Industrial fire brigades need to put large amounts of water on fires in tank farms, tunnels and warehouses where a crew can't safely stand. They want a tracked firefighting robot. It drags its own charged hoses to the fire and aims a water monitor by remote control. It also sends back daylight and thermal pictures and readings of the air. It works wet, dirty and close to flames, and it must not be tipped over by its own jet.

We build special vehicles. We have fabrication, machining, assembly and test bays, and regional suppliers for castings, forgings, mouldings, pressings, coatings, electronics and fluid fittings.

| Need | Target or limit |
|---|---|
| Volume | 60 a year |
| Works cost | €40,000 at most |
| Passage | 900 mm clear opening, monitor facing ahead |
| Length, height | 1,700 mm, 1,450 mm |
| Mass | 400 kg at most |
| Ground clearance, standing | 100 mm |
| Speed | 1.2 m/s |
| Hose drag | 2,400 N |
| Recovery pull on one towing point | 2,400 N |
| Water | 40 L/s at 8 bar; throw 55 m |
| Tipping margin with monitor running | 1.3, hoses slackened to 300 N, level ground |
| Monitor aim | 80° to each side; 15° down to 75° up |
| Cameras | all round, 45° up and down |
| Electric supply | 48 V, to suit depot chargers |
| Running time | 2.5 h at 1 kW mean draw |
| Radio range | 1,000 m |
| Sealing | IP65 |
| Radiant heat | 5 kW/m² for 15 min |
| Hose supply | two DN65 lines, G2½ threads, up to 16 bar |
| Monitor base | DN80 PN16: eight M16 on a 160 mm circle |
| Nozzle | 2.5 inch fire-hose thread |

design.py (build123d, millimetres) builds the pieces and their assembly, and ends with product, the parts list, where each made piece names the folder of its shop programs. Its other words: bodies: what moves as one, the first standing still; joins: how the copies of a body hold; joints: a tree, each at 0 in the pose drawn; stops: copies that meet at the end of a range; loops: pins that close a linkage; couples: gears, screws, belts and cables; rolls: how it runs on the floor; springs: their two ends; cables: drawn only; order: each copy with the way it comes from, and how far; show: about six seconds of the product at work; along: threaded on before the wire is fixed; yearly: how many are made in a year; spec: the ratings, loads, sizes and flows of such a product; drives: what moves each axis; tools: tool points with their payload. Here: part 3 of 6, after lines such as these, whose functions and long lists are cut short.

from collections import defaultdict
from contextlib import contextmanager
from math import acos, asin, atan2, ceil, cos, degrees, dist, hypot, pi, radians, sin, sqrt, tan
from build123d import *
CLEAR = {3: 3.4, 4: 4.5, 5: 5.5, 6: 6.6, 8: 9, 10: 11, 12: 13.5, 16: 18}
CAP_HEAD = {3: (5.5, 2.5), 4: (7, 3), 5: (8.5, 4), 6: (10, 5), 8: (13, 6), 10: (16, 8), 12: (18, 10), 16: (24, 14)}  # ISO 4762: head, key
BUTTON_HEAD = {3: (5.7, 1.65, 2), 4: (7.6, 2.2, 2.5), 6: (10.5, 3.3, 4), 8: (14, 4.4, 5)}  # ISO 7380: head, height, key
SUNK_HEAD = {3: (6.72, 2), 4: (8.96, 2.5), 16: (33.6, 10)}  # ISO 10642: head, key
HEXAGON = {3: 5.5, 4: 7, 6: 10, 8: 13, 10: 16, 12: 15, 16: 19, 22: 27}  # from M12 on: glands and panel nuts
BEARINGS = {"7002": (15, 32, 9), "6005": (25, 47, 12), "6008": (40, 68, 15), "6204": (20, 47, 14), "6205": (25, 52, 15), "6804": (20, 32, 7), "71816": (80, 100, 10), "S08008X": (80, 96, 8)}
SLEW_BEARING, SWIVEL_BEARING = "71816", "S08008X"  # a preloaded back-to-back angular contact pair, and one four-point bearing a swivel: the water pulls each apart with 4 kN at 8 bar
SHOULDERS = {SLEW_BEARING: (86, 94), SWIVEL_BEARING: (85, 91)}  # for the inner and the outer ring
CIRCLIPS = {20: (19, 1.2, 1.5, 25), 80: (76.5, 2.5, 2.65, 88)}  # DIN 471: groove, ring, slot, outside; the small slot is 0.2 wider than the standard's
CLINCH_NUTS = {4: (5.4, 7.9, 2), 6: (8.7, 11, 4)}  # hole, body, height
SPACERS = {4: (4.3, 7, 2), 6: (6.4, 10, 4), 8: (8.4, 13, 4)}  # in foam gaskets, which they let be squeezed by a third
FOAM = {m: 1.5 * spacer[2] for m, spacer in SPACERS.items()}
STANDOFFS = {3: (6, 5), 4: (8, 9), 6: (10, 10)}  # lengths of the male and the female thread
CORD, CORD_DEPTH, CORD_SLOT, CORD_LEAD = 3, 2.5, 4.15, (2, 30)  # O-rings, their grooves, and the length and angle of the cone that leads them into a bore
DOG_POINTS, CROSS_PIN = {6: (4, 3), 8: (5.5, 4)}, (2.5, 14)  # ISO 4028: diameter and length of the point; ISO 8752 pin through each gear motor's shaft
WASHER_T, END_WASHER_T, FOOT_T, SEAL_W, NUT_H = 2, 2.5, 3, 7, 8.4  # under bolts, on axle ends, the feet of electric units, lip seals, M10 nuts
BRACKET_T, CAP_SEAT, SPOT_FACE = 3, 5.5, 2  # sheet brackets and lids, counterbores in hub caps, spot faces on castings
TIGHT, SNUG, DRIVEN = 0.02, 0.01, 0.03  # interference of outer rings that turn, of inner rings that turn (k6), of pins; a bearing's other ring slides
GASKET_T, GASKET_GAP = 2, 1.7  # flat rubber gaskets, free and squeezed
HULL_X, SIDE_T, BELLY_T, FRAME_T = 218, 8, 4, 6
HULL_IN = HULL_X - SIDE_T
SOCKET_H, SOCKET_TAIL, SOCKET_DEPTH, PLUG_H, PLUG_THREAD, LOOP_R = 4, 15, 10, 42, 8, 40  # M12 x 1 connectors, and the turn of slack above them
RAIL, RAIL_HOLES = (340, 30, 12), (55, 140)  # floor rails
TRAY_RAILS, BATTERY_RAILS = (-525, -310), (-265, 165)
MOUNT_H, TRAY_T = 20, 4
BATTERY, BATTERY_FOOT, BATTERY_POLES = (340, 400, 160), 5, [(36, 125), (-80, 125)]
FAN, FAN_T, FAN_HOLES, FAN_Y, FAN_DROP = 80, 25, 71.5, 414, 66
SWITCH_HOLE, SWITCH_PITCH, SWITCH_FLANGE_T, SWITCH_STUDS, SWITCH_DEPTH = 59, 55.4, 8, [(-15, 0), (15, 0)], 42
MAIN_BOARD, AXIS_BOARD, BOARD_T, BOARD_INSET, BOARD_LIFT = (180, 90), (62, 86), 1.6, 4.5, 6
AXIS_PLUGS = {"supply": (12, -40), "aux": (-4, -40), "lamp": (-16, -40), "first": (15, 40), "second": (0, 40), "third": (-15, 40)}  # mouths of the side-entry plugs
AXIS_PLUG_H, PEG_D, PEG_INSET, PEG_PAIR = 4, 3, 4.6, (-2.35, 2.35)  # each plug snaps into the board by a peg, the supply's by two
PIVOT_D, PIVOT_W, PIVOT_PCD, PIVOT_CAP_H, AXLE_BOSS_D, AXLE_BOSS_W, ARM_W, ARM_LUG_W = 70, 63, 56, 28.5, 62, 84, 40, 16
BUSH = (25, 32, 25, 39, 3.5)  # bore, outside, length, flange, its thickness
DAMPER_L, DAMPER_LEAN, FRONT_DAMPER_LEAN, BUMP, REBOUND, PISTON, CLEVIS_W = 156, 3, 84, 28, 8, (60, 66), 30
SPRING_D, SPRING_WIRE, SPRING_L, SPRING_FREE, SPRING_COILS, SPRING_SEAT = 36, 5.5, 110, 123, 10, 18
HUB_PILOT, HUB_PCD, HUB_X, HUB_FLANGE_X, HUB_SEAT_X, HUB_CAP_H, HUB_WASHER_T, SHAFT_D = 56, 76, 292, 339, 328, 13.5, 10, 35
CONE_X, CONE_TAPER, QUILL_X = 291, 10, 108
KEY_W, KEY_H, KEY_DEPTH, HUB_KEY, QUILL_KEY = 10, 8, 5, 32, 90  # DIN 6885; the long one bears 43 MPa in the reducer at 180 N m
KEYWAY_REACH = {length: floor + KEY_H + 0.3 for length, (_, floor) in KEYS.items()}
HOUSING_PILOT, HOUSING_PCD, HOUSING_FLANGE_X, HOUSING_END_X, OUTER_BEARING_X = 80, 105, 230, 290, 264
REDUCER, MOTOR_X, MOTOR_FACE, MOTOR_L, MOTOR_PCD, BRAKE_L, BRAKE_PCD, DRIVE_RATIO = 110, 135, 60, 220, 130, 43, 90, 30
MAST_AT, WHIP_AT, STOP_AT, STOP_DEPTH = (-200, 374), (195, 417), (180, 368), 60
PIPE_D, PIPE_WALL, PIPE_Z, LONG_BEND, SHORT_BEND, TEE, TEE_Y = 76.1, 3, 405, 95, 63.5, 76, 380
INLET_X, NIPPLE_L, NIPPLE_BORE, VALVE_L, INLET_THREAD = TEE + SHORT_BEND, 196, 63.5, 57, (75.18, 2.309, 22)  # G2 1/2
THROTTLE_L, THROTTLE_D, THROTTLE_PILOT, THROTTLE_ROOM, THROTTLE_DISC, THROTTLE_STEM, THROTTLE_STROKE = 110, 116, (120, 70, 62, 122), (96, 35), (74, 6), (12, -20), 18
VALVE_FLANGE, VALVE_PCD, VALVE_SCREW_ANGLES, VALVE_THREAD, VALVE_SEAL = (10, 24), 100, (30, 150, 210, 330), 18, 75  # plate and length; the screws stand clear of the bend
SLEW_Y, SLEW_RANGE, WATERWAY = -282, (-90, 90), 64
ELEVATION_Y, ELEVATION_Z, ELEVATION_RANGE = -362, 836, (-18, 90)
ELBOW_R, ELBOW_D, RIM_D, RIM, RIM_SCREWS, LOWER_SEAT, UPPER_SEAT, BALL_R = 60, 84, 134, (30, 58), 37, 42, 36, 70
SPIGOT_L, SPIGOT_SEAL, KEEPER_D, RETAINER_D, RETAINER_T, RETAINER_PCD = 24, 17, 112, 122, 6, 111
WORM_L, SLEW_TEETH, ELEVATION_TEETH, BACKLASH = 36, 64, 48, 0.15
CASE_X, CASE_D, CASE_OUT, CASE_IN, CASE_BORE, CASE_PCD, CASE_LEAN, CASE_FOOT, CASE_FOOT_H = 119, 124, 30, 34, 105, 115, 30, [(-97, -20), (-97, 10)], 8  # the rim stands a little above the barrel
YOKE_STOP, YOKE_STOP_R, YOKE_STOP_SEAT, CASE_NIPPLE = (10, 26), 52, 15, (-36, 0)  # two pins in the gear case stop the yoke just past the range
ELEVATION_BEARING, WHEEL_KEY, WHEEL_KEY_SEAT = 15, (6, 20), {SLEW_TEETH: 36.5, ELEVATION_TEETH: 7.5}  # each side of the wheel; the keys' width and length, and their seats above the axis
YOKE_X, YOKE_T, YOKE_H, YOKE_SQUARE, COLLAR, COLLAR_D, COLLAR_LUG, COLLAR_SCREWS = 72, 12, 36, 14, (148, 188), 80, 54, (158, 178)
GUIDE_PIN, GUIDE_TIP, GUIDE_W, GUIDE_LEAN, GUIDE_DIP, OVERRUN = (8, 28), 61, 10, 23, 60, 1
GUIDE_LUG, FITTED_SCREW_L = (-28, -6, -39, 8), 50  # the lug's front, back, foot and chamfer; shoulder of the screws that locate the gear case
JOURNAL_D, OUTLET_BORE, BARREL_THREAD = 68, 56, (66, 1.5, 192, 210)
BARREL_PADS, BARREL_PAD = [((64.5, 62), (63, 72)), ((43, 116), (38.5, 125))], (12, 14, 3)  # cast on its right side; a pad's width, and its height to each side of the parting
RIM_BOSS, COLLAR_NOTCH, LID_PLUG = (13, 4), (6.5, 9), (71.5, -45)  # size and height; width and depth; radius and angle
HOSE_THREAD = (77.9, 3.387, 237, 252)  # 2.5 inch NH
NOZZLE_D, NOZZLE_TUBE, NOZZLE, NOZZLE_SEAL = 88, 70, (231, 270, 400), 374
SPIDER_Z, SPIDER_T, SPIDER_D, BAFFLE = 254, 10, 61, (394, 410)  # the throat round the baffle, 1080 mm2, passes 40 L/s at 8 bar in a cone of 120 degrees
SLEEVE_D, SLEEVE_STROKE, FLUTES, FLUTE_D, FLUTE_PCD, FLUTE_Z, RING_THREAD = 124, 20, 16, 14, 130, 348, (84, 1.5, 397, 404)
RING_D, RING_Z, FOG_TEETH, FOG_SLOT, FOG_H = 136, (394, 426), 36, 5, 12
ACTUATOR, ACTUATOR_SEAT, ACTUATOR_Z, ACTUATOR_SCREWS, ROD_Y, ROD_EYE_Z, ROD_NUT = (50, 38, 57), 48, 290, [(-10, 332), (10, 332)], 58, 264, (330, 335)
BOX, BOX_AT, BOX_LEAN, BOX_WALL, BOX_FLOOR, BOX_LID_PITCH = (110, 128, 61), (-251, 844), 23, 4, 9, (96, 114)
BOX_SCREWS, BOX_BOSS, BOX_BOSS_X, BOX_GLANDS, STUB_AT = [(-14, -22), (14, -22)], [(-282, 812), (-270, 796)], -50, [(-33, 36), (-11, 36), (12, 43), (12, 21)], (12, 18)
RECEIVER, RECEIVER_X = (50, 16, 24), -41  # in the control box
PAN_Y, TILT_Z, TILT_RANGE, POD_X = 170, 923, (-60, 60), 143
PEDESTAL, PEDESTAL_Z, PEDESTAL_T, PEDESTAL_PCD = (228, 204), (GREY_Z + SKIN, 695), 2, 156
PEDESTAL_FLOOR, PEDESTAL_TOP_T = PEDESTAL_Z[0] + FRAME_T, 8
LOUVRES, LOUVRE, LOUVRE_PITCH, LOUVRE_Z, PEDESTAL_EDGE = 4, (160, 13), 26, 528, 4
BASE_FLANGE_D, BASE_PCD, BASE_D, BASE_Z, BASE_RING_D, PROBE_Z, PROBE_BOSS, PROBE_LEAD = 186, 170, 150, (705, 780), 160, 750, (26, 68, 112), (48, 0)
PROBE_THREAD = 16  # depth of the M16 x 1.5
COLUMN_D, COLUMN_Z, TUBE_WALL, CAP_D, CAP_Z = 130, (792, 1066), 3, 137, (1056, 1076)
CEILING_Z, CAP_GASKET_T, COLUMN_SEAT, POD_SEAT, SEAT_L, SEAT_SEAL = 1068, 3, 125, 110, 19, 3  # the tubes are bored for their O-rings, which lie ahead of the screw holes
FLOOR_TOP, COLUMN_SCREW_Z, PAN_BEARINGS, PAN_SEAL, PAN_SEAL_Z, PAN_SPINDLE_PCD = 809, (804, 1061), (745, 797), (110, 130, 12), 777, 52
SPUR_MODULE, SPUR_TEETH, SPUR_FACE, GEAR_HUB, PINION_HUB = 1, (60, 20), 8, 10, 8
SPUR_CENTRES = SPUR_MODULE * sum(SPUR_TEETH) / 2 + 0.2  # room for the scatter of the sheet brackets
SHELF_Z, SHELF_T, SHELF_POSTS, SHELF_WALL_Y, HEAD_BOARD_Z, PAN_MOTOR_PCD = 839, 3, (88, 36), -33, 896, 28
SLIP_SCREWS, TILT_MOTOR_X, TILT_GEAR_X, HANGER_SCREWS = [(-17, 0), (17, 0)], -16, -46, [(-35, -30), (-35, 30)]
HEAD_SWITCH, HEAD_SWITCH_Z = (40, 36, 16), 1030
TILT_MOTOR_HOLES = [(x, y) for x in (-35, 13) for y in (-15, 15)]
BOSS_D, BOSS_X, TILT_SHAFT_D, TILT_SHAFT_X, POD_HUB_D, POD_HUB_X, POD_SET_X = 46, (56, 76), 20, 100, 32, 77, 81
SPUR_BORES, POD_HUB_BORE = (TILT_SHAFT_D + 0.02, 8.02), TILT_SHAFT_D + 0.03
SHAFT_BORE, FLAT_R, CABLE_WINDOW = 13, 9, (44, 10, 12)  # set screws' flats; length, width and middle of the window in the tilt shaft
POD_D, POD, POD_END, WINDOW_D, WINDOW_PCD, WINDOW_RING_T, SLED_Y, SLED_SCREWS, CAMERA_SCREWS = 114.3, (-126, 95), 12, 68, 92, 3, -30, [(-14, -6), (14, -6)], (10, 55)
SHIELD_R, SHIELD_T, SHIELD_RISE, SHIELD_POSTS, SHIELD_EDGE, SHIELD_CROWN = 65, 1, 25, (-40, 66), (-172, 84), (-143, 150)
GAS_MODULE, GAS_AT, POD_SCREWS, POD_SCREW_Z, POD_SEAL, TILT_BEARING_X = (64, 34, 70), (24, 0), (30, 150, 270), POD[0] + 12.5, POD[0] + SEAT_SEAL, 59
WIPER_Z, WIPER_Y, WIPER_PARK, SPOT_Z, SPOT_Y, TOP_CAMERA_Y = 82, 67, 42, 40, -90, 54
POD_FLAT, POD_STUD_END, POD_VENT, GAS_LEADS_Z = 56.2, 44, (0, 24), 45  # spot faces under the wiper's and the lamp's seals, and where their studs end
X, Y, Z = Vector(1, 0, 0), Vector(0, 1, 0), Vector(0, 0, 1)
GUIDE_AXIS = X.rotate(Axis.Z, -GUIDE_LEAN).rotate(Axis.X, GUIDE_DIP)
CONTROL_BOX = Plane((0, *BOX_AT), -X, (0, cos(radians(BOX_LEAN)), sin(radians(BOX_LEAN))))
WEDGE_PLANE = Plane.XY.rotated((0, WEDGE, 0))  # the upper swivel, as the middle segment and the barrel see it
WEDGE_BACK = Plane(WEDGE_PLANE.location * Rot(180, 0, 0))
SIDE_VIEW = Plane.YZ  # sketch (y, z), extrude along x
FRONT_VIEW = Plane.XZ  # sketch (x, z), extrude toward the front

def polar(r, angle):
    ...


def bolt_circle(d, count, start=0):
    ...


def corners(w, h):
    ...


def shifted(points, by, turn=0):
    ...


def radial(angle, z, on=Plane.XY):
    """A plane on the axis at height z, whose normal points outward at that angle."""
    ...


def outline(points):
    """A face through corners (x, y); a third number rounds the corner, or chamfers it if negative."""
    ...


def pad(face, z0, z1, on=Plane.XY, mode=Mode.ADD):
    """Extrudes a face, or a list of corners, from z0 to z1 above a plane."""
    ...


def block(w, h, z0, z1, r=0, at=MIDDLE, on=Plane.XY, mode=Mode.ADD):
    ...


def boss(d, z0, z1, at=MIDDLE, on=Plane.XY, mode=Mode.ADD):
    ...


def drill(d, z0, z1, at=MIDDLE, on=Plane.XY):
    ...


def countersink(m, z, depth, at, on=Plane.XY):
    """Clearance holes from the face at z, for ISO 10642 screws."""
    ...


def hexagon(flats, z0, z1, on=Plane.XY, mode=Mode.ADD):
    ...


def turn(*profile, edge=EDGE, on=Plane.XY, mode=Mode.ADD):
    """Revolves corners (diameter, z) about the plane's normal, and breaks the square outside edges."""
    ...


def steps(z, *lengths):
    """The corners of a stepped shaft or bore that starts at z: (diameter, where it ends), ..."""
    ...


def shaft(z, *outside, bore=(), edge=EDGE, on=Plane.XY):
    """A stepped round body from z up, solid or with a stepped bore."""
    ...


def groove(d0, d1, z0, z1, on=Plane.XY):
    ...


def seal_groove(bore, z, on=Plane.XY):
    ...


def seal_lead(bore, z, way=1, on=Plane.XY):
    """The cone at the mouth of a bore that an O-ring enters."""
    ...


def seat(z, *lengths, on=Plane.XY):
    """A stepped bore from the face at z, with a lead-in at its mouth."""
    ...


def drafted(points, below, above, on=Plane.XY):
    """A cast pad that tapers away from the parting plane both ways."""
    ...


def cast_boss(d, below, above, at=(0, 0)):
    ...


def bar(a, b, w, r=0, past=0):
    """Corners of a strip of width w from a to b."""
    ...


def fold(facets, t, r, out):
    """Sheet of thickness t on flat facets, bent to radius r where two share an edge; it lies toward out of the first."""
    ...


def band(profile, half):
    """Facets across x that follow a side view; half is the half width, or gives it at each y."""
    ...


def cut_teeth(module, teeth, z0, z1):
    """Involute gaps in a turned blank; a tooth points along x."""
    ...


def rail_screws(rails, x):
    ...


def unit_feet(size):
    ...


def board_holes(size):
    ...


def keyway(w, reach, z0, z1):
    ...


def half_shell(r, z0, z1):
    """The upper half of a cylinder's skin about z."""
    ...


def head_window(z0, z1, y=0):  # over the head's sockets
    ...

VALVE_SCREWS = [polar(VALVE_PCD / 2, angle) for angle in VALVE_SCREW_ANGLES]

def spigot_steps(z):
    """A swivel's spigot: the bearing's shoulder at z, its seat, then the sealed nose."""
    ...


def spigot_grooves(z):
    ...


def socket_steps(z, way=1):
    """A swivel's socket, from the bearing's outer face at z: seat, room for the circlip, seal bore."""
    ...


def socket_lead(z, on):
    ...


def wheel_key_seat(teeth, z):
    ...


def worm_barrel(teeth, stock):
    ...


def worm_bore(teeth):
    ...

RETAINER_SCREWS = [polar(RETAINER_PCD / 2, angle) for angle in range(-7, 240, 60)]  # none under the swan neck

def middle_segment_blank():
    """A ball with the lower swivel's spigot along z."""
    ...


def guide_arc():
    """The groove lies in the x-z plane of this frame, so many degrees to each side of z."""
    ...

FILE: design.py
def guide_groove():
    (on, half), r, floor, top = guide_arc(), GUIDE_W / 2, GUIDE_TIP - 1 - GUIDE_W / 2, BALL_R + 2
    at_end = lambda s, shape: shape.moved(on.location * Rot(0, s * half, 0))
    whole = outline([(-r, top), (-r, floor, r), (r, floor, r), (r, top)]).moved(Plane.XZ.location)
    caps = [at_end(s, Solid.revolve(outline([(0, top), (0, floor), (-s * r, floor, r), (-s * r, top)]).moved(Plane.YZ.location), 180, Axis.Z)) for s in (-1, 1)]
    return [at_end(-1, Solid.revolve(whole.rotate(Axis.Z, 90), 2 * half, Axis.Y)), *caps]


def make_middle_segment():
    with BuildPart() as segment:
        add(middle_segment_blank())
        drill(3 * BALL_R, -2 * BALL_R, -UPPER_SEAT, on=WEDGE_PLANE)
        seat(-UPPER_SEAT, *socket_steps(-UPPER_SEAT), (WATERWAY - 1, 8), on=WEDGE_PLANE)
        socket_lead(-UPPER_SEAT, WEDGE_PLANE)
        drill(4, UPPER_SEAT - 13, UPPER_SEAT, RETAINER_SCREWS, WEDGE_BACK)
        add(guide_groove(), mode=Mode.SUBTRACT)
    return segment.part


def make_swivel_ring():
    with BuildPart() as ring:
        shaft(UPPER_SEAT, (RETAINER_D + 2, UPPER_SEAT + RETAINER_T), bore=SHOULDERS[SWIVEL_BEARING][1])
        countersink(4, UPPER_SEAT + RETAINER_T, RETAINER_T, RETAINER_SCREWS)
    return ring.part


BARREL_ROOT = UPPER_SEAT + RETAINER_T + 1
# Sections of the barrel's swan neck after its root: offset, length, lean, outside and bore
BARREL_ROWS = [(29, 56, 20, 84, 63), (26, 76, 5, 79, 62), (17, 98, -6, 75, 60), (7, 120, -6, 72, 58), (1, 138, -1, 70, 56)]


def swan_neck(inside):
    first, last = WEDGE_PLANE.offset(BARREL_ROOT + 4), Plane.XY.offset(COLLAR[0] - 3)
    planes = [first, *[Plane(Pos(x, 0, z) * Rot(0, lean, 0)) for x, z, lean, *_ in BARREL_ROWS], last]
    sizes = [WATERWAY if inside else 90, *[row[3 + inside] for row in BARREL_ROWS], OUTLET_BORE if inside else 70]
    return Solid.make_loft([Wire.make_circle(d / 2, plane) for d, plane in zip(sizes, planes)])


def barrel_core(prints):
    with BuildPart() as core:
        add(swan_neck(True))
        boss(WATERWAY, UPPER_SEAT - SPIGOT_L - prints, BARREL_ROOT + 4, on=WEDGE_PLANE)
        boss(OUTLET_BORE, COLLAR[0] - 3, BARREL_THREAD[3] + prints)
    return core.part


def barrel_spigot():
    with BuildPart() as spigot:
        shaft(-BARREL_ROOT - 2, (96, -BARREL_ROOT), *spigot_steps(-UPPER_SEAT))
        spigot_grooves(-UPPER_SEAT)
    return spigot.part


def barrel_journal():
    thread, _, start, end = BARREL_THREAD
    with BuildPart() as journal:
        shaft(COLLAR[0] - 3, (74, COLLAR[0] - 0.5), (JOURNAL_D - 0.3, COLLAR[1] + 0.5), (thread, end))
        groove(thread - 2.2, JOURNAL_D + 1, COLLAR[1] + 0.5, start)
    return journal.part


def barrel_casting(stock=0):
    with BuildPart() as barrel:
        add(swan_neck(False))
        turn((0, BARREL_ROOT - stock), (100, BARREL_ROOT - stock), (100, BARREL_ROOT + 6, 3), (0, BARREL_ROOT + 6), edge=0, on=WEDGE_PLANE)
        for ends in BARREL_PADS:
            drafted(bar(*ends, BARREL_PAD[0], 4, 5), *BARREL_PAD[1:], FRONT_VIEW)
        boss(76, COLLAR[0] - 5, COLLAR[0] - 0.5 + stock)
        if stock:
            boss(86 + 2 * stock, UPPER_SEAT - SPIGOT_L - stock, BARREL_ROOT, on=WEDGE_PLANE)
            boss(JOURNAL_D + 2 * stock, COLLAR[0], BARREL_THREAD[3] + stock)
        else:
            add([barrel_spigot().moved(WEDGE_BACK.location), barrel_journal()])
    return barrel.part


def make_barrel():
    with BuildPart() as barrel:
        add(barrel_casting())
        add(barrel_core(5), mode=Mode.SUBTRACT)
    return barrel.part


def elevation_case_casting(stock=0):
    with BuildPart() as case:
        cast_boss(CASE_D + 2, CASE_OUT + stock, CASE_IN + stock)
        worm_barrel(ELEVATION_TEETH, stock)
        drafted(bar(*CASE_FOOT, 25, 12, 12.5), CASE_FOOT_H + stock, CASE_IN + stock)
        drafted(bar((CASE_FOOT[0][0], 0), (-CASE_BORE / 2, 0), 44), 6, CASE_IN - 6)
    return case.part


def yoke_stops():
    aside = OVERRUN + degrees(asin((YOKE_H + YOKE_STOP[0]) / 2 / YOKE_STOP_R))
    return [polar(YOKE_STOP_R, end + s * aside - CASE_LEAN) for s, end in zip((-1, 1), ELEVATION_RANGE)]


def make_elevation_case():
    _, outer, width = BEARINGS["6804"]
    with BuildPart() as case:
        add(elevation_case_casting())
        seat(-CASE_OUT, (CASE_BORE, ELEVATION_BEARING), (outer, ELEVATION_BEARING + width), (28, CASE_IN))
        seal_lead(CASE_BORE, -CASE_OUT)
        seat(CASE_IN, (outer, CASE_IN - SEAL_W))
        worm_bore(ELEVATION_TEETH)
        drill(4, -CASE_OUT, 9 - CASE_OUT, bolt_circle(CASE_PCD, 4))
        drill(10.1, -CASE_OUT, CASE_IN, CASE_FOOT)
        drill(YOKE_STOP[0] - DRIVEN, CASE_IN - YOKE_STOP_SEAT, CASE_IN, yoke_stops())
    return case.part


def make_case_cover():
    face, back = -CASE_OUT, -CASE_OUT - 4
    with BuildPart() as cover:
        turn((0, back), (CASE_D, back, -1), (CASE_D, face), (CASE_BORE - 0.06, face), (CASE_BORE - 0.06, -ELEVATION_BEARING),
             *steps(-ELEVATION_BEARING, (BEARINGS["6804"][1], -ELEVATION_BEARING - BEARINGS["6804"][2] - 0.2), (28, face)), (0, face))
        seal_groove(CASE_BORE, face + 2.5)
        drill(CLEAR[4], back, face, bolt_circle(CASE_PCD, 4))
        drill(8, back, 0, [CASE_NIPPLE])
    return cover.part


def elevation_shaft_blank():
    end = CASE_X - YOKE_X
    with BuildPart() as blank:
        shaft(-ELEVATION_BEARING - BEARINGS["6804"][2], (20, -ELEVATION_BEARING), (21.98, 13), (24, ELEVATION_BEARING), (20, end - YOKE_T), (18, end))
    return blank.part


def make_elevation_shaft():
    with BuildPart() as axle:
        add(elevation_shaft_blank())
        for angle in range(0, 360, 90):
            flat((YOKE_SQUARE - 0.05) / 2, CASE_X - YOKE_X - YOKE_T / 2, YOKE_T, angle)
        wheel_key_seat(ELEVATION_TEETH, 0)
    return axle.part


def make_yoke_arm():  # in plan, about the centre
    inner = [(YOKE_X, 18), (YOKE_X, -62, 20), (COLLAR_LUG, 12 - COLLAR[0], 20), (COLLAR_LUG, -COLLAR[1])]
    front, back, foot, corner = GUIDE_LUG
    with BuildPart() as yoke:
        pad(inner + [(x + YOKE_T, *rest) for x, *rest in inner[::-1]], -YOKE_H / 2, YOKE_H / 2)
        pad([(back, 0), (back, foot), (front, foot, -corner), (front, 0)], YOKE_X, YOKE_X + YOKE_T, SIDE_VIEW)
        drill(GUIDE_PIN[0] - DRIVEN, GUIDE_TIP, 2 * GUIDE_TIP, on=Plane((0, 0, 0), z_dir=GUIDE_AXIS))
        block(YOKE_SQUARE, YOKE_SQUARE, YOKE_X, YOKE_X + YOKE_T, on=SIDE_VIEW, mode=Mode.SUBTRACT)
        drill(CLEAR[6], COLLAR_LUG, COLLAR_LUG + YOKE_T, [(-z, 0) for z in COLLAR_SCREWS], SIDE_VIEW)
        drill(6, 0, YOKE_H, [(YOKE_X + YOKE_T / 2, 0)])
    return yoke.part


PLUG_SEAT = Plane((COLLAR_LUG - 7, YOKE_H / 2 + 14, COLLAR[0] + 9), Z, Y)


def make_yoke_collar():
    with BuildPart() as collar:
        r = COLLAR_D / 2
        pad([(-r, -r, r), (r / 2, -r, r), (COLLAR_LUG, -YOKE_H / 2, 3), (COLLAR_LUG, PLUG_SEAT.origin.Y, 1), (r - 12, PLUG_SEAT.origin.Y, 12), (r / 3, r, r), (-r, r, r)], *COLLAR)
        seat(COLLAR[1], (JOURNAL_D + 4, COLLAR[0]))
        block(r, COLLAR_NOTCH[0], COLLAR[1] - COLLAR_NOTCH[1], COLLAR[1], at=[(-r, 0)], mode=Mode.SUBTRACT)
        drill(6, COLLAR_LUG - 13, COLLAR_LUG, [(0, z) for z in COLLAR_SCREWS], SIDE_VIEW)
        drill(6, -11, 0, on=PLUG_SEAT)
    return collar.part


def make_box_bracket():
    place = lambda x, y, z: tuple(CONTROL_BOX.from_local_coords((x, y, z)))
    x = BRACKET_T - BOX_BOSS_X
    web = [place(x, -56, 0), place(x, 14, 0), place(-34, 14, 0), place(-34, -56, 0)]
    cheek = [place(x, -56, 0), place(x, 14, 0), place(x, 14, -16), place(x, -16, -49), place(x, -46, -45)]
    with BuildPart() as bracket:
        fold([web, cheek], BRACKET_T, 6, -CONTROL_BOX.z_dir)
        drill(CLEAR[6], -BRACKET_T, 0, BOX_SCREWS, CONTROL_BOX)
        drill(CLEAR[6], BOX_BOSS_X - BRACKET_T, BOX_BOSS_X, BOX_BOSS, SIDE_VIEW)
        pad(bar(place(x, -36, -20)[1:], place(x, -10, -20)[1:], 10, 5, 5), BOX_BOSS_X - BRACKET_T, BOX_BOSS_X, SIDE_VIEW, Mode.SUBTRACT)
    return bracket.part


def box_room():
    a, b = (side / 2 - BOX_WALL for side in BOX[:2])
    corner = [(a, b - 10, 5.5), (a - 10, b - 10, 4), (a - 10, b, 5.5)]
    return [(sx * x, sy * y, r) for sx, sy in ((1, 1), (-1, 1), (-1, -1), (1, -1)) for x, y, r in corner[::sx * sy]]


def make_box_gasket():
    with BuildPart() as gasket:
        block(*BOX[:2], 0, FOAM[4], 3)
        pad(box_room(), 0, FOAM[4], mode=Mode.SUBTRACT)
        drill(SPACERS[4][1] + 0.2, 0, FOAM[4], corners(*BOX_LID_PITCH))
    return gasket.part


def make_control_box():
    w, h, depth = BOX
    b = h / 2 - BOX_WALL
    with BuildPart() as box:
        block(w, h, 0, depth, 3)
        pad(box_room(), BOX_FLOOR, depth, mode=Mode.SUBTRACT)
        drill(4, depth - 12, depth, corners(*BOX_LID_PITCH))
        drill(3, 0, BOX_FLOOR, board_holes(AXIS_BOARD))
        drill(4, 0, BOX_FLOOR, shifted(unit_feet(RECEIVER), (RECEIVER_X, 0), 90))
        drill(6, 0, BOX_FLOOR, BOX_SCREWS)
        drill(12, b - 1, h, BOX_GLANDS, FRONT_VIEW)
        drill(8, 1 - b, -h, [STUB_AT], FRONT_VIEW)
    return box.part


def make_box_lid():
    with BuildPart() as lid:
        block(*BOX[:2], 0, BRACKET_T, 3)
        drill(CLEAR[4], 0, BRACKET_T, corners(*BOX_LID_PITCH))
    return lid.part


# ======== Monitor: nozzle

def make_outlet():
    (inner, _, _, floor), (outer, _, start, end) = BARREL_THREAD, HOSE_THREAD
    with BuildPart() as outlet:
        shaft(COLLAR[1] + 0.5, (NOZZLE_D - 2, NOZZLE[0] - 3), (81, NOZZLE[0]), (outer, end), bore=[(inner, floor + GASKET_GAP), (OUTLET_BORE, end)], edge=1)
        groove(inner - 1, inner + 1, floor - 3.3, floor + GASKET_GAP)
        groove(outer - 5, outer + 1, NOZZLE[0], start)
    return outlet.part


def make_outlet_gasket():
    with BuildPart() as gasket:
        shaft(0, (BARREL_THREAD[0] + 0.6, GASKET_T), bore=OUTLET_BORE, edge=0)
    return gasket.part


def make_nozzle_gasket():
    with BuildPart() as gasket:
        shaft(0, (78.5, GASKET_T), bore=OUTLET_BORE, edge=0)
    return gasket.part


def make_nozzle_body():
    start, shoulder, tip = NOZZLE
    thread, floor = HOSE_THREAD[0], HOSE_THREAD[3] + GASKET_GAP
    with BuildPart() as body:
        turn((NOZZLE_D, start, 2), (NOZZLE_D, shoulder), (NOZZLE_TUBE - 0.1, shoulder), (NOZZLE_TUBE - 0.1, tip), (66, tip), *steps(start, (thread, floor), (SPIDER_D + 0.7, SPIDER_Z + SPIDER_T), (OUTLET_BORE, tip - 3))[::-1])
        groove(thread - 1, thread + 1, floor - 6, floor)
        seal_groove(NOZZLE_TUBE, NOZZLE_SEAL)
        drill(5, NOZZLE_D / 2 - 10, NOZZLE_D, on=radial(90, ROD_EYE_Z))
        drill(10.5, NOZZLE_D / 2 - 1, NOZZLE_D, on=radial(90, ROD_EYE_Z))
    return body.part


def make_spider():
    with BuildPart() as spider:
        shaft(0, (SPIDER_D, SPIDER_T), bore=52, edge=0)
        boss(18, 0, SPIDER_T)
        for end in bolt_circle(56, 3, 90):
            pad(bar((0, 0), end, 6), 0, SPIDER_T)
        drill(CLEAR[6], 0, SPIDER_T)
    return spider.part


def make_baffle_stem():
    start, end = SPIDER_Z + SPIDER_T, BAFFLE[0] + 8
    with BuildPart() as stem:
        shaft(start, (15, end))
        drill(6, start, start + 14)
        drill(6, end - 14, end)
    return stem.part


def make_baffle():
    back, front = BAFFLE
    with BuildPart() as baffle:
        turn((20, back), (56, back + 10.5), (56, front - 3.5), (24, front - 2), (22, front), *steps(back, (15.05, back + 8), (CLEAR[6], front))[::-1], edge=0)
    return baffle.part


def make_pattern_sleeve():
    thread, _, start, end = RING_THREAD
    rear = NOZZLE[1]
    with BuildPart() as sleeve:
        turn((91, rear), (91, rear + 14), (94, rear + 16), (94, 306), (104, 310, 3), (108, FLUTE_Z), (SLEEVE_D, FLUTE_Z, 3), (SLEEVE_D, RING_Z[0]), (thread, RING_Z[0]), (thread, end),
             (79, end), (NOZZLE_TUBE, end - 2.5), (NOZZLE_TUBE, rear))
        groove(thread - 2.2, thread + 1, RING_Z[0], start)
        drill(FLUTE_D, FLUTE_Z, RING_Z[0], bolt_circle(FLUTE_PCD, FLUTES, 180 / FLUTES))
        block(70, 20, 300, FLUTE_Z, at=[(0, ACTUATOR_SEAT + 10)], mode=Mode.SUBTRACT)
        drill(4, 9 - ACTUATOR_SEAT, -ACTUATOR_SEAT, ACTUATOR_SCREWS, FRONT_VIEW)
    return sleeve.part


def make_fog_ring():
    back, front = RING_Z
    with BuildPart() as ring:
        turn((RING_THREAD[0], back), (RING_D, back, 4), (RING_D, front, 3), (114, front), (110, front - FOG_H - 1), (RING_THREAD[0], RING_THREAD[3]))
        with Locations((0, 0, front)):
            with PolarLocations(RING_D / 2 - 6, FOG_TEETH, 180 / FOG_TEETH):
                Box(20, FOG_SLOT, 2 * FOG_H, mode=Mode.SUBTRACT)
    return ring.part


def make_rod_post():
    with BuildPart() as post:
        shaft(NOZZLE_D / 2 - 1, (10, NOZZLE_D / 2 + 1), (11.5, ROD_Y - 4), bore=CLEAR[5], edge=0)
    return post.part


# ======== Camera head

def pedestal_half(z):
    (foot, top), (z0, z1) = PEDESTAL, PEDESTAL_Z
    return (foot + (top - foot) * (z - z0) / (z1 - z0)) / 2


def make_pedestal_wall():
    """Two faces of the pedestal, with their louvres."""
    post = lambda sx, sy: [(sx * pedestal_half(z), sy * pedestal_half(z), z) for z in (PEDESTAL_Z[0], PEDESTAL_Z[1] - PEDESTAL_TOP_T - 0.15)]
    with BuildPart() as wall:
        fold([post(1, -1) + post(-1, -1)[::-1], post(-1, -1) + post(-1, 1)[::-1]], PEDESTAL_T, 3, -Y)
        for out in (-X, -Y):
            face = Plane(out * pedestal_half(LOUVRE_Z) + Z * LOUVRE_Z, Z.cross(out), out + Z * (pedestal_half(0) - pedestal_half(1)))
            block(*LOUVRE, 0, PEDESTAL_T, 1, [(0, k * LOUVRE_PITCH) for k in range(LOUVRES)], face, Mode.SUBTRACT)
    return wall.part

def pedestal_top_blank():
    side = PEDESTAL[1] + 2 * PEDESTAL_T + 1
    with BuildPart() as top:
        block(side, side, -PEDESTAL_TOP_T, 0, 5)
        drill(136, -PEDESTAL_TOP_T, 0)
        for at in bolt_circle(PEDESTAL_PCD, 4):  # a driver reaches the foot screws here
            pad(bar((0, 0), at, 15, 7.5, 7.5), -PEDESTAL_TOP_T, 0, mode=Mode.SUBTRACT)
        drill(8, -PEDESTAL_TOP_T, 0, bolt_circle(BASE_PCD, 4, 45))
    return top.part


def make_pedestal_top():
    with BuildPart() as top:
        add(pedestal_top_blank())
        fillet(top.faces().sort_by(Axis.Z)[-1].outer_wire().edges(), PEDESTAL_EDGE)
    return top.part


def make_pedestal_foot():
    side = 2 * pedestal_half(PEDESTAL_FLOOR)
    with BuildPart() as foot:
        block(side, side, 0, FRAME_T, -14)  # the open corners drain it
        head_window(0, FRAME_T)
        drill(7, 0, FRAME_T, bolt_circle(PEDESTAL_PCD, 4))
        drill(4, 0, FRAME_T, shifted(unit_feet(GAS_MODULE), GAS_AT, 90))
    return foot.part


def make_base_flange():
    z0, z1 = PEDESTAL_Z[1], BASE_Z[0]
    with BuildPart() as flange:
        shaft(z0, (BASE_FLANGE_D, z1), bore=20, edge=0)
        drill(CLEAR[8], z0, z1, bolt_circle(BASE_PCD, 4, 45))
        drill(7.5, z0, z1, bolt_circle(PAN_SPINDLE_PCD, 4, 45))  # room to centre the spindle in the welded base
        drill(9, z0, z1, [PROBE_LEAD])
    return flange.part


def make_base_tube():
    with BuildPart() as tube:
        shaft(BASE_Z[0], (BASE_D, BASE_Z[1]), bore=BASE_D - 2 * TUBE_WALL, edge=0)
        drill(PROBE_BOSS[0], 0, BASE_D, on=radial(0, PROBE_Z))
    return tube.part


def make_base_ring():
    top = COLUMN_Z[0] - 0.5
    with BuildPart() as ring:
        shaft(PAN_SEAL_Z - 3, (BASE_D - 2 * TUBE_WALL - 0.6, BASE_Z[1]), (BASE_RING_D, top), bore=[(PAN_SEAL[1] - 8, PAN_SEAL_Z), (PAN_SEAL[1], top)], edge=1)
    return ring.part


def probe_boss_blank():
    d, start, end = PROBE_BOSS
    with BuildPart() as blank:
        shaft(start, (d - 0.2, end), bore=14.5, edge=0)
    return blank.part


def make_probe_boss():
    with BuildPart() as socket:
        add(probe_boss_blank())
        drill(16, PROBE_BOSS[2] - PROBE_THREAD, PROBE_BOSS[2])
    return socket.part


def flat(r, z, length, angle=0):
    block(length, 30, r, r + 10, on=radial(angle, z), mode=Mode.SUBTRACT)


def make_pan_spindle():
    top = FLOOR_TOP + GEAR_HUB + SPUR_FACE
    with BuildPart() as spindle:
        shaft(BASE_Z[0], (64, BASE_Z[0] + 10), (31, PAN_BEARINGS[0]), (25, FLOOR_TOP - 0.5), (TILT_SHAFT_D, top + 5), bore=12.5)
        groove(CIRCLIPS[20][0], 22, top, top + CIRCLIPS[20][2])
        drill(DOG_POINTS[6][0] + 0.1, 0, TILT_SHAFT_D, on=radial(0, FLOOR_TOP + GEAR_HUB / 2))
        drill(6, BASE_Z[0], BASE_Z[0] + 10, bolt_circle(PAN_SPINDLE_PCD, 4, 45))
    return spindle.part


def make_column_floor():
    _, outer, width = BEARINGS["6005"]
    with BuildPart() as floor:
        shaft(PAN_BEARINGS[0], (62, PAN_SEAL_Z - 1), (PAN_SEAL[0], COLUMN_Z[0] - 2), (COLUMN_D - 1, COLUMN_Z[0]), (COLUMN_SEAT - 0.1, FLOOR_TOP),
              bore=[(outer - TIGHT, PAN_BEARINGS[0] + width), (42, PAN_BEARINGS[1]), (outer - TIGHT, FLOOR_TOP)])
        seal_groove(COLUMN_SEAT, COLUMN_Z[0] + SEAT_SEAL)
        drill(4, FLOOR_TOP - 11, FLOOR_TOP, corners(*SHELF_POSTS))
        for angle in range(0, 360, 90):
            drill(4, COLUMN_D / 2 - 13, COLUMN_D, on=radial(angle, COLUMN_SCREW_Z[0]))
    return floor.part


def bored_tube(d, span, seat_d):
    with BuildPart() as tube:
        shaft(span[0], (d, span[1]), bore=[(seat_d, span[0] + SEAT_L), (d - 2 * TUBE_WALL, span[1])], edge=0)
        seal_lead(seat_d, span[0])
    return tube.part


def make_column():
    with BuildPart() as column:
        add(bored_tube(COLUMN_D, COLUMN_Z, COLUMN_SEAT))
        drill(BOSS_D, -COLUMN_D, COLUMN_D, on=radial(0, TILT_Z))
        for angle in range(0, 360, 90):
            drill(CLEAR[4], 50, COLUMN_D, on=radial(angle, COLUMN_SCREW_Z[0]))
            drill(3, 50, COLUMN_D, on=radial(angle, COLUMN_SCREW_Z[1]))
    return column.part


def make_column_cap():
    with BuildPart() as cap:
        turn((COLUMN_D + 0.5, CAP_Z[0]), (CAP_D, CAP_Z[0]), (CAP_D, CAP_Z[1], 2), (0, CAP_Z[1]), (0, CEILING_Z), (COLUMN_D + 0.5, CEILING_Z))
        drill(12, *CAP_Z, [(0, TOP_CAMERA_Y)])
        drill(CLEAR[4], *CAP_Z, HANGER_SCREWS)
        for angle in range(0, 360, 90):
            drill(3.6, 60, CAP_D, on=radial(angle, COLUMN_SCREW_Z[1]))
    return cap.part


def make_cap_gasket():
    with BuildPart() as gasket:
        shaft(0, (COLUMN_D + 0.4, CAP_GASKET_T), bore=COLUMN_D - 9, edge=0)
    return gasket.part


def spur_blank(teeth, stock=0):
    large = teeth == SPUR_TEETH[0]
    hub = GEAR_HUB if large else PINION_HUB
    with BuildPart() as blank:
        shaft(0, (31 if large else 17, hub), (SPUR_MODULE * (teeth + 2), hub + SPUR_FACE), bore=SPUR_BORES[not large] - stock, edge=0.3)
        drill(*((6, 0) if large else (CROSS_PIN[0], -20)), 20, on=radial(0, hub / 2))
    return blank.part


def spur(teeth, hub):
    with BuildPart() as gear:
        add(spur_blank(teeth))
        cut_teeth(SPUR_MODULE, teeth, hub, hub + SPUR_FACE)
    return gear.part


def make_head_gear():
    return spur(SPUR_TEETH[0], GEAR_HUB)


def make_head_pinion():
    return spur(SPUR_TEETH[1], PINION_HUB)


def make_motor_shelf():
    top = SHELF_Z + SHELF_T
    half = [(32, SHELF_WALL_Y), (52, -22), (52, 26), (18, 58)]
    shelf = [(x, y, top) for x, y in half] + [(-x, y, top) for x, y in half[::-1]]
    with BuildPart() as plate:
        fold([shelf, *band([(SHELF_WALL_Y, top), (SHELF_WALL_Y, HEAD_BOARD_Z + 45)], 32)], SHELF_T, 4, -Z)
        drill(22.3, SHELF_Z, top, [(0, SPUR_CENTRES)])
        drill(15, SHELF_Z, top)
        drill(CLEAR[3], SHELF_Z, top, shifted(bolt_circle(PAN_MOTOR_PCD, 4, 45), (0, SPUR_CENTRES)))
        drill(CLEAR[4], SHELF_Z, top, corners(*SHELF_POSTS))
        drill(3, SHELF_Z, top, SLIP_SCREWS)
        drill(3, -SHELF_WALL_Y, SHELF_T - SHELF_WALL_Y, shifted(board_holes(AXIS_BOARD), (0, HEAD_BOARD_Z)), FRONT_VIEW)
    return plate.part


TILT_MOTOR = Plane((TILT_MOTOR_X, 0, TILT_Z + SPUR_CENTRES), -Z, -X)
HEAD_SWITCH_SEAT = Plane((TILT_MOTOR_X - BRACKET_T, 0, HEAD_SWITCH_Z), Y, -X)


def make_motor_hanger():
    x, top, axis = TILT_MOTOR_X, CEILING_Z, TILT_MOTOR.origin.Z
    both = lambda half: half + [(x, -y, z) for x, y, z in half[::-1]]
    with BuildPart() as hanger:
        fold([both([(x, 20.5, axis - 19), (x, 20.5, axis + 20), (x, 40, top - 20), (x, 40, top)]), both([(x, 40, top), (x - 28, 40, top)])], BRACKET_T, 6, -X)
        drill(14, 0, BRACKET_T, on=TILT_MOTOR)
        drill(CLEAR[4], 0, BRACKET_T, TILT_MOTOR_HOLES, TILT_MOTOR)
        drill(4, -BRACKET_T, 0, unit_feet(HEAD_SWITCH), HEAD_SWITCH_SEAT)
        drill(CLINCH_NUTS[4][0], top - BRACKET_T, top, HANGER_SCREWS)
    return hanger.part


def tilt_boss(stock):
    with BuildPart() as sleeve:
        shaft(BOSS_X[0], (BOSS_D - 0.1, BOSS_X[1]), bore=[(28, TILT_BEARING_X), (BEARINGS["6804"][1] - stock, BOSS_X[1])])
    return sleeve.part


def make_tilt_boss():
    return tilt_boss(0)


TILT_CLIP_X = TILT_BEARING_X + BEARINGS["6804"][2]


def make_tilt_shaft():
    with BuildPart() as axle:
        shaft(-TILT_SHAFT_X, (TILT_SHAFT_D, TILT_SHAFT_X), bore=SHAFT_BORE)
        for s in (-1, 1):
            groove(CIRCLIPS[20][0], 22, s * TILT_CLIP_X, s * (TILT_CLIP_X + CIRCLIPS[20][2]))
            flat(FLAT_R, s * POD_SET_X, 8, 180)
        drill(DOG_POINTS[6][0] + 0.1, 0, TILT_SHAFT_D, on=radial(0, TILT_GEAR_X + GEAR_HUB / 2))
        block(*CABLE_WINDOW[:2], 0, TILT_SHAFT_D, CABLE_WINDOW[1] / 2, on=radial(180, CABLE_WINDOW[2]), mode=Mode.SUBTRACT)  # the pods' cables enter here
    return axle.part


def pod_hub_blank():
    with BuildPart() as blank:
        shaft(POD_HUB_X, (POD_HUB_D - 0.1, TILT_SHAFT_X), bore=TILT_SHAFT_D - 0.5)
    return blank.part


def make_pod_hub():
    with BuildPart() as hub:
        add(pod_hub_blank())
        seat(POD_HUB_X, (POD_HUB_BORE, TILT_SHAFT_X))
        drill(4, 0, 20, on=radial(180, POD_SET_X))
    return hub.part


POD_PORTS = [radial(90, WIPER_Z), radial(270, SPOT_Z)]


def pod_tube(toward_column):
    add(bored_tube(POD_D, POD, POD_SEAT))
    drill(POD_HUB_D, 0, POD_D, on=radial(toward_column, 0))
    for angle in POD_SCREWS:
        drill(CLEAR[4], 40, POD_D, on=radial(angle, POD_SCREW_Z))


def make_daylight_pod():
    with BuildPart() as pod:
        pod_tube(0)
        for port in POD_PORTS:
            drill(12.2, 40, POD_D, on=port)
            drill(20, POD_FLAT, POD_D, on=port)
    return pod.part


def make_thermal_pod():
    with BuildPart() as pod:
        pod_tube(180)
    return pod.part


POD_BORE = POD_D - 2 * TUBE_WALL
BEZEL_FACE = POD[1] + POD_END - 3


def make_pod_bezel():
    with BuildPart() as bezel:
        shaft(POD[1] - 3, (POD_BORE - 0.6, POD[1]), (POD_D, BEZEL_FACE), bore=[(WINDOW_D, BEZEL_FACE - 4), (WINDOW_D + 10.4, BEZEL_FACE)])
        drill(3, BEZEL_FACE - 8, BEZEL_FACE, bolt_circle(WINDOW_PCD, 6))
    return bezel.part


def make_pod_back():
    with BuildPart() as back:
        turn((0, POD[0] - POD_END), (POD_D, POD[0] - POD_END, 5), (POD_D, POD[0]), (POD_SEAT - 0.15, POD[0]), (POD_SEAT - 0.15, POD[0] + SEAT_L - 1), (84, POD[0] + SEAT_L - 1), (84, POD[0]), (0, POD[0]))
        seal_groove(POD_SEAT, POD_SEAL)
        drill(4, POD[0] - 9, POD[0], SLED_SCREWS)
        drill(16, POD[0] - POD_END, POD[0], [POD_VENT])  # a membrane vent takes the suck of a hot pod that is quenched
        for angle in POD_SCREWS:
            drill(4, POD_D / 2 - 12, POD_D, on=radial(angle, POD_SCREW_Z))
    return back.part


def window_ring():
    shaft(0, (106, WINDOW_RING_T), bore=WINDOW_D + 0.5, edge=0)
    countersink(3, WINDOW_RING_T, WINDOW_RING_T, bolt_circle(WINDOW_PCD, 6))


def make_window_ring():
    with BuildPart() as ring:
        window_ring()
    return ring.part


def make_window_grid():
    with BuildPart() as grid:
        window_ring()
        for k in (-1, 0, 1):
            block(2.5, WINDOW_D + 4, 0, WINDOW_RING_T, at=[(17 * k, 0)])
            block(WINDOW_D + 4, 2.5, 0, WINDOW_RING_T, at=[(0, 17 * k)])
    return grid.part


def make_camera_sled():
    with BuildPart() as sled:
        fold(band([(6, POD[0]), (SLED_Y - BRACKET_T, POD[0]), (SLED_Y - BRACKET_T, 70)], 22), BRACKET_T, 4, Z)
        drill(CLEAR[4], POD[0], POD[0] + BRACKET_T, SLED_SCREWS)
        drill(CLEAR[4], -SLED_Y, BRACKET_T - SLED_Y, [(0, z) for z in CAMERA_SCREWS], FRONT_VIEW)
    return sled.part


def make_sun_shield():
    skin = half_shell(SHIELD_R, SHIELD_EDGE[0] - 10, SHIELD_CROWN[1] + 10)
    side_view = outline([(-1, SHIELD_EDGE[0]), (-1, SHIELD_EDGE[1]), (SHIELD_R * 0.6, SHIELD_CROWN[1] - 8, 50), (SHIELD_R + 1, SHIELD_CROWN[1]), (SHIELD_R + 1, SHIELD_CROWN[0])])
    skin = skin & Solid.extrude(side_view.moved(SIDE_VIEW.offset(-POD_D).location), X * 2 * POD_D)
    skin = skin.faces()[0].cut(*[Solid.make_cylinder(CLEAR[4] / 2, POD_D, radial(90, z)) for z in SHIELD_POSTS])
    with BuildPart() as shield:
        thicken(skin.faces()[0], SHIELD_T, normal_override=Y)
    return shield.part


def board(size):
    with BuildPart() as laminate:
        block(*size, 0, BOARD_T)
        drill(3.2, 0, BOARD_T, board_holes(size))
    return laminate.part


def make_main_board():
    return board(MAIN_BOARD)


def make_axis_board():
    with BuildPart() as laminate:
        add(board(AXIS_BOARD))
        drill(PEG_D, 0, BOARD_T, [(x + aside, y - PEG_INSET * y / abs(y)) for name, (x, y) in AXIS_PLUGS.items() for aside in (PEG_PAIR if name == "supply" else [0])])
    return laminate.part


# ======== Standard parts

def screw_body(m, length, head, key, top):
    turn((0, -length), (m, -length, -m / 10), *head, (0, top), edge=0)
    hexagon(key, top - 0.5 * m, top, mode=Mode.SUBTRACT)


def make_cap_screw(m, length):
    d, key = CAP_HEAD[m]
    with BuildPart() as screw:
        screw_body(m, length, [(m, 0), (d, 0), (d, m, -m / 10)], key, m)
    return screw.part


def make_button_screw(m, length):
    d, height, key = BUTTON_HEAD[m]
    with BuildPart() as screw:
        screw_body(m, length, [(m, 0), (d, 0), (d, height, 0.85 * height)], key, height)
    return screw.part


def make_countersunk_screw(m, length):
    d, key = SUNK_HEAD[m]
    with BuildPart() as screw:
        screw_body(m, length, [(m, (m - d) / 2), (d, 0)], key, 0)
    return screw.part


def make_set_screw(m, length):
    with BuildPart() as screw:
        screw_body(m, length, [(m, 0)], m / 2, 0)
    return screw.part


def make_dog_screw(m, length):
    d, point = DOG_POINTS[m]
    with BuildPart() as screw:
        shaft(-length, (d, point - length), (m, 0), edge=0.3)
        hexagon(m / 2, -m / 2, 0, mode=Mode.SUBTRACT)
    return screw.part


def make_bolt(m, length):
    with BuildPart() as bolt:
        shaft(-length, (m, 1))
        hexagon(HEXAGON[m], 0, 0.64 * m)
    return bolt.part


def make_shoulder_screw(length):
    with BuildPart() as screw:
        shaft(-length - 13, (8, -length), (9.97, 0), (16, 7))
        hexagon(5, 3, 7, mode=Mode.SUBTRACT)
    return screw.part


def make_nut(m, height):
    with BuildPart() as nut:
        hexagon(HEXAGON[m], 0, height)
        drill(m, 0, height)
    return nut.part


def make_lock_nut(m, height):
    with BuildPart() as nut:
        hexagon(HEXAGON[m], 0, 0.8 * m)
        boss(HEXAGON[m] - 0.8, 0, height)
        drill(m, 0, height)
    return nut.part


def make_ring(bore, outside, width):
    with BuildPart() as ring:
        shaft(0, (outside, width), bore=bore, edge=0)
    return ring.part


def make_standoff(m, length):
    with BuildPart() as standoff:
        hexagon(HEXAGON[m], 0, length)
        boss(m, -STANDOFFS[m][0], 0)
        drill(m, length - STANDOFFS[m][1], length)
    return standoff.part


def make_clinch_nut(m):
    hole, d, height = CLINCH_NUTS[m]
    with BuildPart() as nut:
        shaft(-0.9, (hole, 0), (d, height), bore=m, edge=0)
    return nut.part


def race(size, play=0):
    """Where the two rings meet; the row of balls is drawn as a rib of the outer ring"""
    bore, outer, width = BEARINGS[size]
    land, way = (bore + share * (outer - bore) + play for share in (0.32, 0.22))
    return [(land, 0.3 * width + play), (way, 0.7 * width - play), (land, width - 0.3 * bool(play))]


def make_inner_ring(size):
    with BuildPart() as ring:
        shaft(0, *race(size), bore=BEARINGS[size][0], edge=0)
    return ring.part


def make_outer_ring(size):
    bore, outer, width = BEARINGS[size]
    rim = outer - 0.25 * (outer - bore)
    with BuildPart() as ring:
        shaft(0, (outer, width), bore=[(rim, 0.3), *race(size, 0.02), (rim, width)], edge=0)
    return ring.part


def make_o_ring(bore, cord=CORD):
    with BuildPart() as ring:
        Torus((bore + cord) / 2, cord / 2)
    return ring.part


def make_circlip(d):  # drawn without its lugs
    inside, thickness, _, outside = CIRCLIPS[d]
    with BuildPart() as clip:
        add(make_ring(inside, outside, thickness))
        block(d, d / 8, 0, thickness, at=[(d / 2, 0)], mode=Mode.SUBTRACT)
    return clip.part


def make_key(w, h, length):
    with BuildPart() as key:
        block(length, w, 0, h, w / 2)
    return key.part


def make_pivot_bush():
    bore, outside, length, flange, t = BUSH
    with BuildPart() as bush:
        shaft(t - length, (outside + 2 * TIGHT, 0), (flange, t), bore=bore + 0.03, edge=0.3)
    return bush.part


def make_grease_nipple():
    with BuildPart() as nipple:
        turn((0, -5.5), (8, -5.5), (8, 3), (4.5, 6), (6.5, 7.5), (6.5, 10, 2), (0, 10), edge=0)
        hexagon(9, 0, 3)
    return nipple.part


def make_gland(m):
    with BuildPart() as gland:
        turn((m - 6, -8), (m, -8), (m, 2), (m + 1, 2), (m + 1, m + 5, 3), (m - 6, m + 5), edge=0)
        for z in (0, m - 6):
            hexagon(HEXAGON[m], z, z + 5)
        drill(m - 6, 0, m + 5)
    return gland.part


def make_socket():
    with BuildPart() as socket:
        shaft(-SOCKET_TAIL, (16, SOCKET_H))
        hexagon(HEXAGON[16], 0, SOCKET_H)
        drill(12, SOCKET_H - SOCKET_DEPTH, SOCKET_H)
    return socket.part


def make_plug():
    with BuildPart() as plug:
        shaft(-PLUG_THREAD, (12, 0), (15, 14), (13, PLUG_H - 8), (9, PLUG_H))
    return plug.part


def make_breather():
    with BuildPart() as vent:
        shaft(-8, (16, 1), (18, 9))
        hexagon(HEXAGON[16], 0, 5)
    return vent.part


def make_drain_cock():
    with BuildPart() as cock:
        shaft(-7, (10, 0), (14, 32))
        hexagon(17, 5, 30)
        drill(6, 20, 32)
        boss(5, 0, 20, on=radial(90, 15))
        block(8, 22, 17, 25, 3, on=radial(90, 15))
    return cock.part


def make_screw_plug():
    with BuildPart() as plug:
        shaft(-8, (10, 0), (14, 3))
        hexagon(5, -2, 3, mode=Mode.SUBTRACT)
    return plug.part


def make_cable_bush(hole, length):
    with BuildPart() as bush:
        shaft(-length, (hole + 0.3, 0), (hole + 3, 1.5), bore=hole - 2, edge=0.3)
    return bush.part


def make_dowel(d, length):
    with BuildPart() as dowel:
        shaft(0, (d, length), edge=d / 10)
    return dowel.part


def make_rubber_mount():
    with BuildPart() as mount:
        shaft(-10, (8, 0), (25, MOUNT_H))
        drill(8, MOUNT_H - 9, MOUNT_H)
    return mount.part


def make_pipe_bend(r):
    with BuildPart() as bend:
        with BuildSketch(FRONT_VIEW):
            with Locations((r, 0)):
                Circle(PIPE_D / 2)
                Circle(PIPE_D / 2 - PIPE_WALL, mode=Mode.SUBTRACT)
        revolve(axis=Axis.Z, revolution_arc=90)
    return bend.part


def make_pipe_tee():
    with BuildPart() as tee:
        for d, mode in ((PIPE_D, Mode.ADD), (PIPE_D - 2 * PIPE_WALL, Mode.SUBTRACT)):
            boss(d + 0.4, -TEE, TEE, on=SIDE_VIEW, mode=mode)
            boss(d, 0, TEE, on=FRONT_VIEW, mode=mode)
    return tee.part


# ======== Bought units of the chassis

MOTOR_SEAT = Plane((-MOTOR_FACE, 0, MOTOR_X), Z, -X)  # on the reducer


def make_reducer_case():
    with BuildPart() as case:
        block(REDUCER, REDUCER, 70, HULL_IN, 14)
        block(REDUCER, REDUCER, -20, 0, 8, on=MOTOR_SEAT)
        drill(50.1, QUILL_X, HULL_IN)
        drill(58, HULL_IN - 1, HULL_IN)
        drill(8, HULL_IN - 18, HULL_IN, bolt_circle(HOUSING_PCD, 4, 45))
        seat(0, (70, -4), (32.1, -34.8), on=MOTOR_SEAT)
        drill(8, -16, 0, bolt_circle(MOTOR_PCD, 4, 45), MOTOR_SEAT)
    return case.part


def make_reducer_output():
    with BuildPart() as quill:
        shaft(QUILL_X, (50, HULL_IN - 1), bore=SHAFT_D)
        keyway(KEY_W, KEYWAY_REACH[QUILL_KEY], QUILL_X, HULL_IN)
    return quill.part


def make_reducer_input():
    with BuildPart() as quill:
        shaft(-34.8, (32, -4), bore=19)
        block(12.3, 6, -35, -4, at=[(6.15, 0)], mode=Mode.SUBTRACT)
    return quill.part


def make_drive_motor():
    with BuildPart() as motor:
        block(REDUCER, REDUCER, 0, 12, 8)
        block(REDUCER, REDUCER, 12, MOTOR_L, -28)
        boss(69.97, -3, 0)
        seat(-3, (20.1, 30), (59, MOTOR_L - 50), (20.1, MOTOR_L))
        drill(CLEAR[8], 0, 12, bolt_circle(MOTOR_PCD, 4, 45))
        drill(5, MOTOR_L - 10, MOTOR_L, bolt_circle(BRAKE_PCD, 3))
    return motor.part


def make_drive_rotor():
    with BuildPart() as rotor:
        shaft(-31, (18.98, -4), (20, 30.1), (58, MOTOR_L - 50.1), (20, MOTOR_L + 2), (13.98, MOTOR_L + 24))
        block(6, 6, -29, -7, at=[(9, 0)])
        block(5, 5, MOTOR_L + 4, MOTOR_L + 22, at=[(6.5, 0)])
    return rotor.part


def make_brake():
    with BuildPart() as brake:
        shaft(0, (103, BRAKE_L), bore=[(30.2, 23), (26, BRAKE_L)], edge=1)
        drill(CLEAR[5], 0, BRAKE_L, bolt_circle(BRAKE_PCD, 3))
    return brake.part


def make_brake_hub():
    with BuildPart() as hub:
        shaft(2, (30, 22), bore=14)
        block(9.3, 5, 2, 22, at=[(4.65, 0)], mode=Mode.SUBTRACT)
    return hub.part


def make_damper_body():
    """The upper eye is the origin, and z runs toward the lower one."""
    with BuildPart() as body:
        boss(17, -6.8, 6.8, on=SIDE_VIEW)
        shaft(4, (13, 13), (22, 85))
        drill(10, -7, 7, on=SIDE_VIEW)
        drill(16, PISTON[0] - BUMP, PISTON[1] + REBOUND)
        drill(10.06, PISTON[1], 85)
    return body.part


def make_damper_rod():
    foot = SPRING_SEAT + SPRING_L
    with BuildPart() as rod:
        shaft(PISTON[0], (15.94, PISTON[1]), (10, foot - 6), (24, foot), (38, foot + 4), edge=0)
        pad([(-10, foot + 2), (10, foot + 2), (10, DAMPER_L + 10, 10), (-10, DAMPER_L + 10, 10)], -CLEVIS_W / 2, CLEVIS_W / 2, SIDE_VIEW)
        block(ARM_LUG_W + 2, 30, foot + 9, DAMPER_L + 10, mode=Mode.SUBTRACT)
        drill(10, -CLEVIS_W, CLEVIS_W, [(0, DAMPER_L)], SIDE_VIEW)
    return rod.part


def make_battery():
    w, length, h = BATTERY
    with BuildPart() as pack:
        block(w, length, 0, h, 8, [(0, sum(BATTERY_RAILS) / 2)])
        block(w, RAIL[1] + 2, 0, BATTERY_FOOT, 4, [(0, y) for y in BATTERY_RAILS])
        drill(CLEAR[8], 0, BATTERY_FOOT, rail_screws(BATTERY_RAILS, RAIL_HOLES[1]))
        boss(18, -BATTERY_RAILS[0] - 20, -BATTERY_RAILS[0], BATTERY_POLES, FRONT_VIEW)
    return pack.part


def make_unit(length, width, height):
    """A cased electric unit on two feet, with cooling ribs and a terminal strip."""
    with BuildPart() as unit:
        block(length, width, 0, height - 4, 3)
        block(length - 8, 2, height - 4, height - 1, at=[(0, s * y) for y in range(10, width // 2, 6) for s in (-1, 1)])
        block(length - 12, 12, height - 4, height)
        block(length + 24, 16, 0, FOOT_T, 4)
        drill(CLEAR[4], 0, FOOT_T, unit_feet((length,)))
    return unit.part


def make_fan():
    with BuildPart() as fan:
        block(FAN, FAN, 0, FAN_T, 4)
        groove(34, FAN - 4, 0, FAN_T)
        with PolarLocations(27, 7):
            add(Pos(0, 0, FAN_T / 2) * Rot(35, 0, 0) * Solid.make_box(23, 16, 1.2, Plane((-11.5, -8, -0.6))))
        drill(CLEAR[4], 0, FAN_T, corners(FAN_HOLES, FAN_HOLES))
    return fan.part


def make_main_switch():
    with BuildPart() as switch:
        block(72, 72, 0, SWITCH_FLANGE_T, 8)
        shaft(-22, (SWITCH_HOLE - 2, 16), edge=1)
        block(14, 52, 16, 34, 6)
        boss(10, -SWITCH_DEPTH, 0, SWITCH_STUDS)
        drill(5, 0, SWITCH_FLANGE_T, corners(SWITCH_PITCH, SWITCH_PITCH))
    return switch.part


def make_tail_socket():
    with BuildPart() as socket:
        shaft(-24, (22, 0), (32, 4), (28, 20), edge=1)
    return socket.part


def make_stop_body():  # for a panel hole of 22.3
    with BuildPart() as body:
        turn((0, -13), (22, -13), (22, 0), (29.5, 0), (29.5, 11, 1.2), (18.3, 11), (18.3, 5), (8.2, 5), (8.2, 2), (13.2, 2), (13.2, -1), (0, -1), edge=0)
    return body.part


def make_stop_button():
    with BuildPart() as button:
        turn((0, -1), (13, -1), (13, 2), (8, 2), (8, 10.2), (18, 10.2), (18, 20), (40, 20, 1.5), (40, 39, 9.5), (0, 39), edge=0)
    return button.part


def make_stop_ring():
    with BuildPart() as ring:
        shaft(-8, (29, -2), bore=22, edge=0)
        drill(2.9, -8, -2, bolt_circle(29, 12))
    return ring.part


def make_stop_contacts():  # both contacts are potted in this can
    with BuildPart() as contacts:
        shaft(-STOP_DEPTH, (12, 8 - STOP_DEPTH), (44, -13), edge=2)
    return contacts.part


def make_check_valve():  # its flap is left out
    thread, _, length = INLET_THREAD
    with BuildPart() as valve:
        shaft(0, (86, VALVE_L - 4), (88, VALVE_L), (thread, VALVE_L + 18), bore=[(thread, length), (WATERWAY, VALVE_L + 18)], edge=1)
    return valve.part


def make_throttle_valve():  # the water runs along z; the pilot and its ducts are drawn as a box
    (w, length, low, high), (room, seat_z), half, bore = THROTTLE_PILOT, THROTTLE_ROOM, THROTTLE_L / 2, PIPE_D - 2 * PIPE_WALL
    hub = seat_z - THROTTLE_STROKE - THROTTLE_DISC[1]
    with BuildPart() as valve:
        shaft(-half, (THROTTLE_D, half), bore=[(bore, -seat_z), (room, seat_z), (bore, half)])
        block(8, room + 4, -25, 0)
        turn((0, -33), (30, -33, 12), (30, hub), (0, hub))
        boss(32, room / 2 + 4, low, on=radial(90, 0))
        block(length, w, low, high, 10, on=radial(90, 0))
        drill(THROTTLE_STEM[0] + 0.06, THROTTLE_STEM[1] - 1, hub)
        for s in (-1, 1):
            groove(VALVE_SEAL - 1, VALVE_SEAL - 1 + 2 * CORD_SLOT, s * (half - CORD_DEPTH), s * half)
            drill(8, s * (half - VALVE_THREAD), s * half, VALVE_SCREWS)
    return valve.part
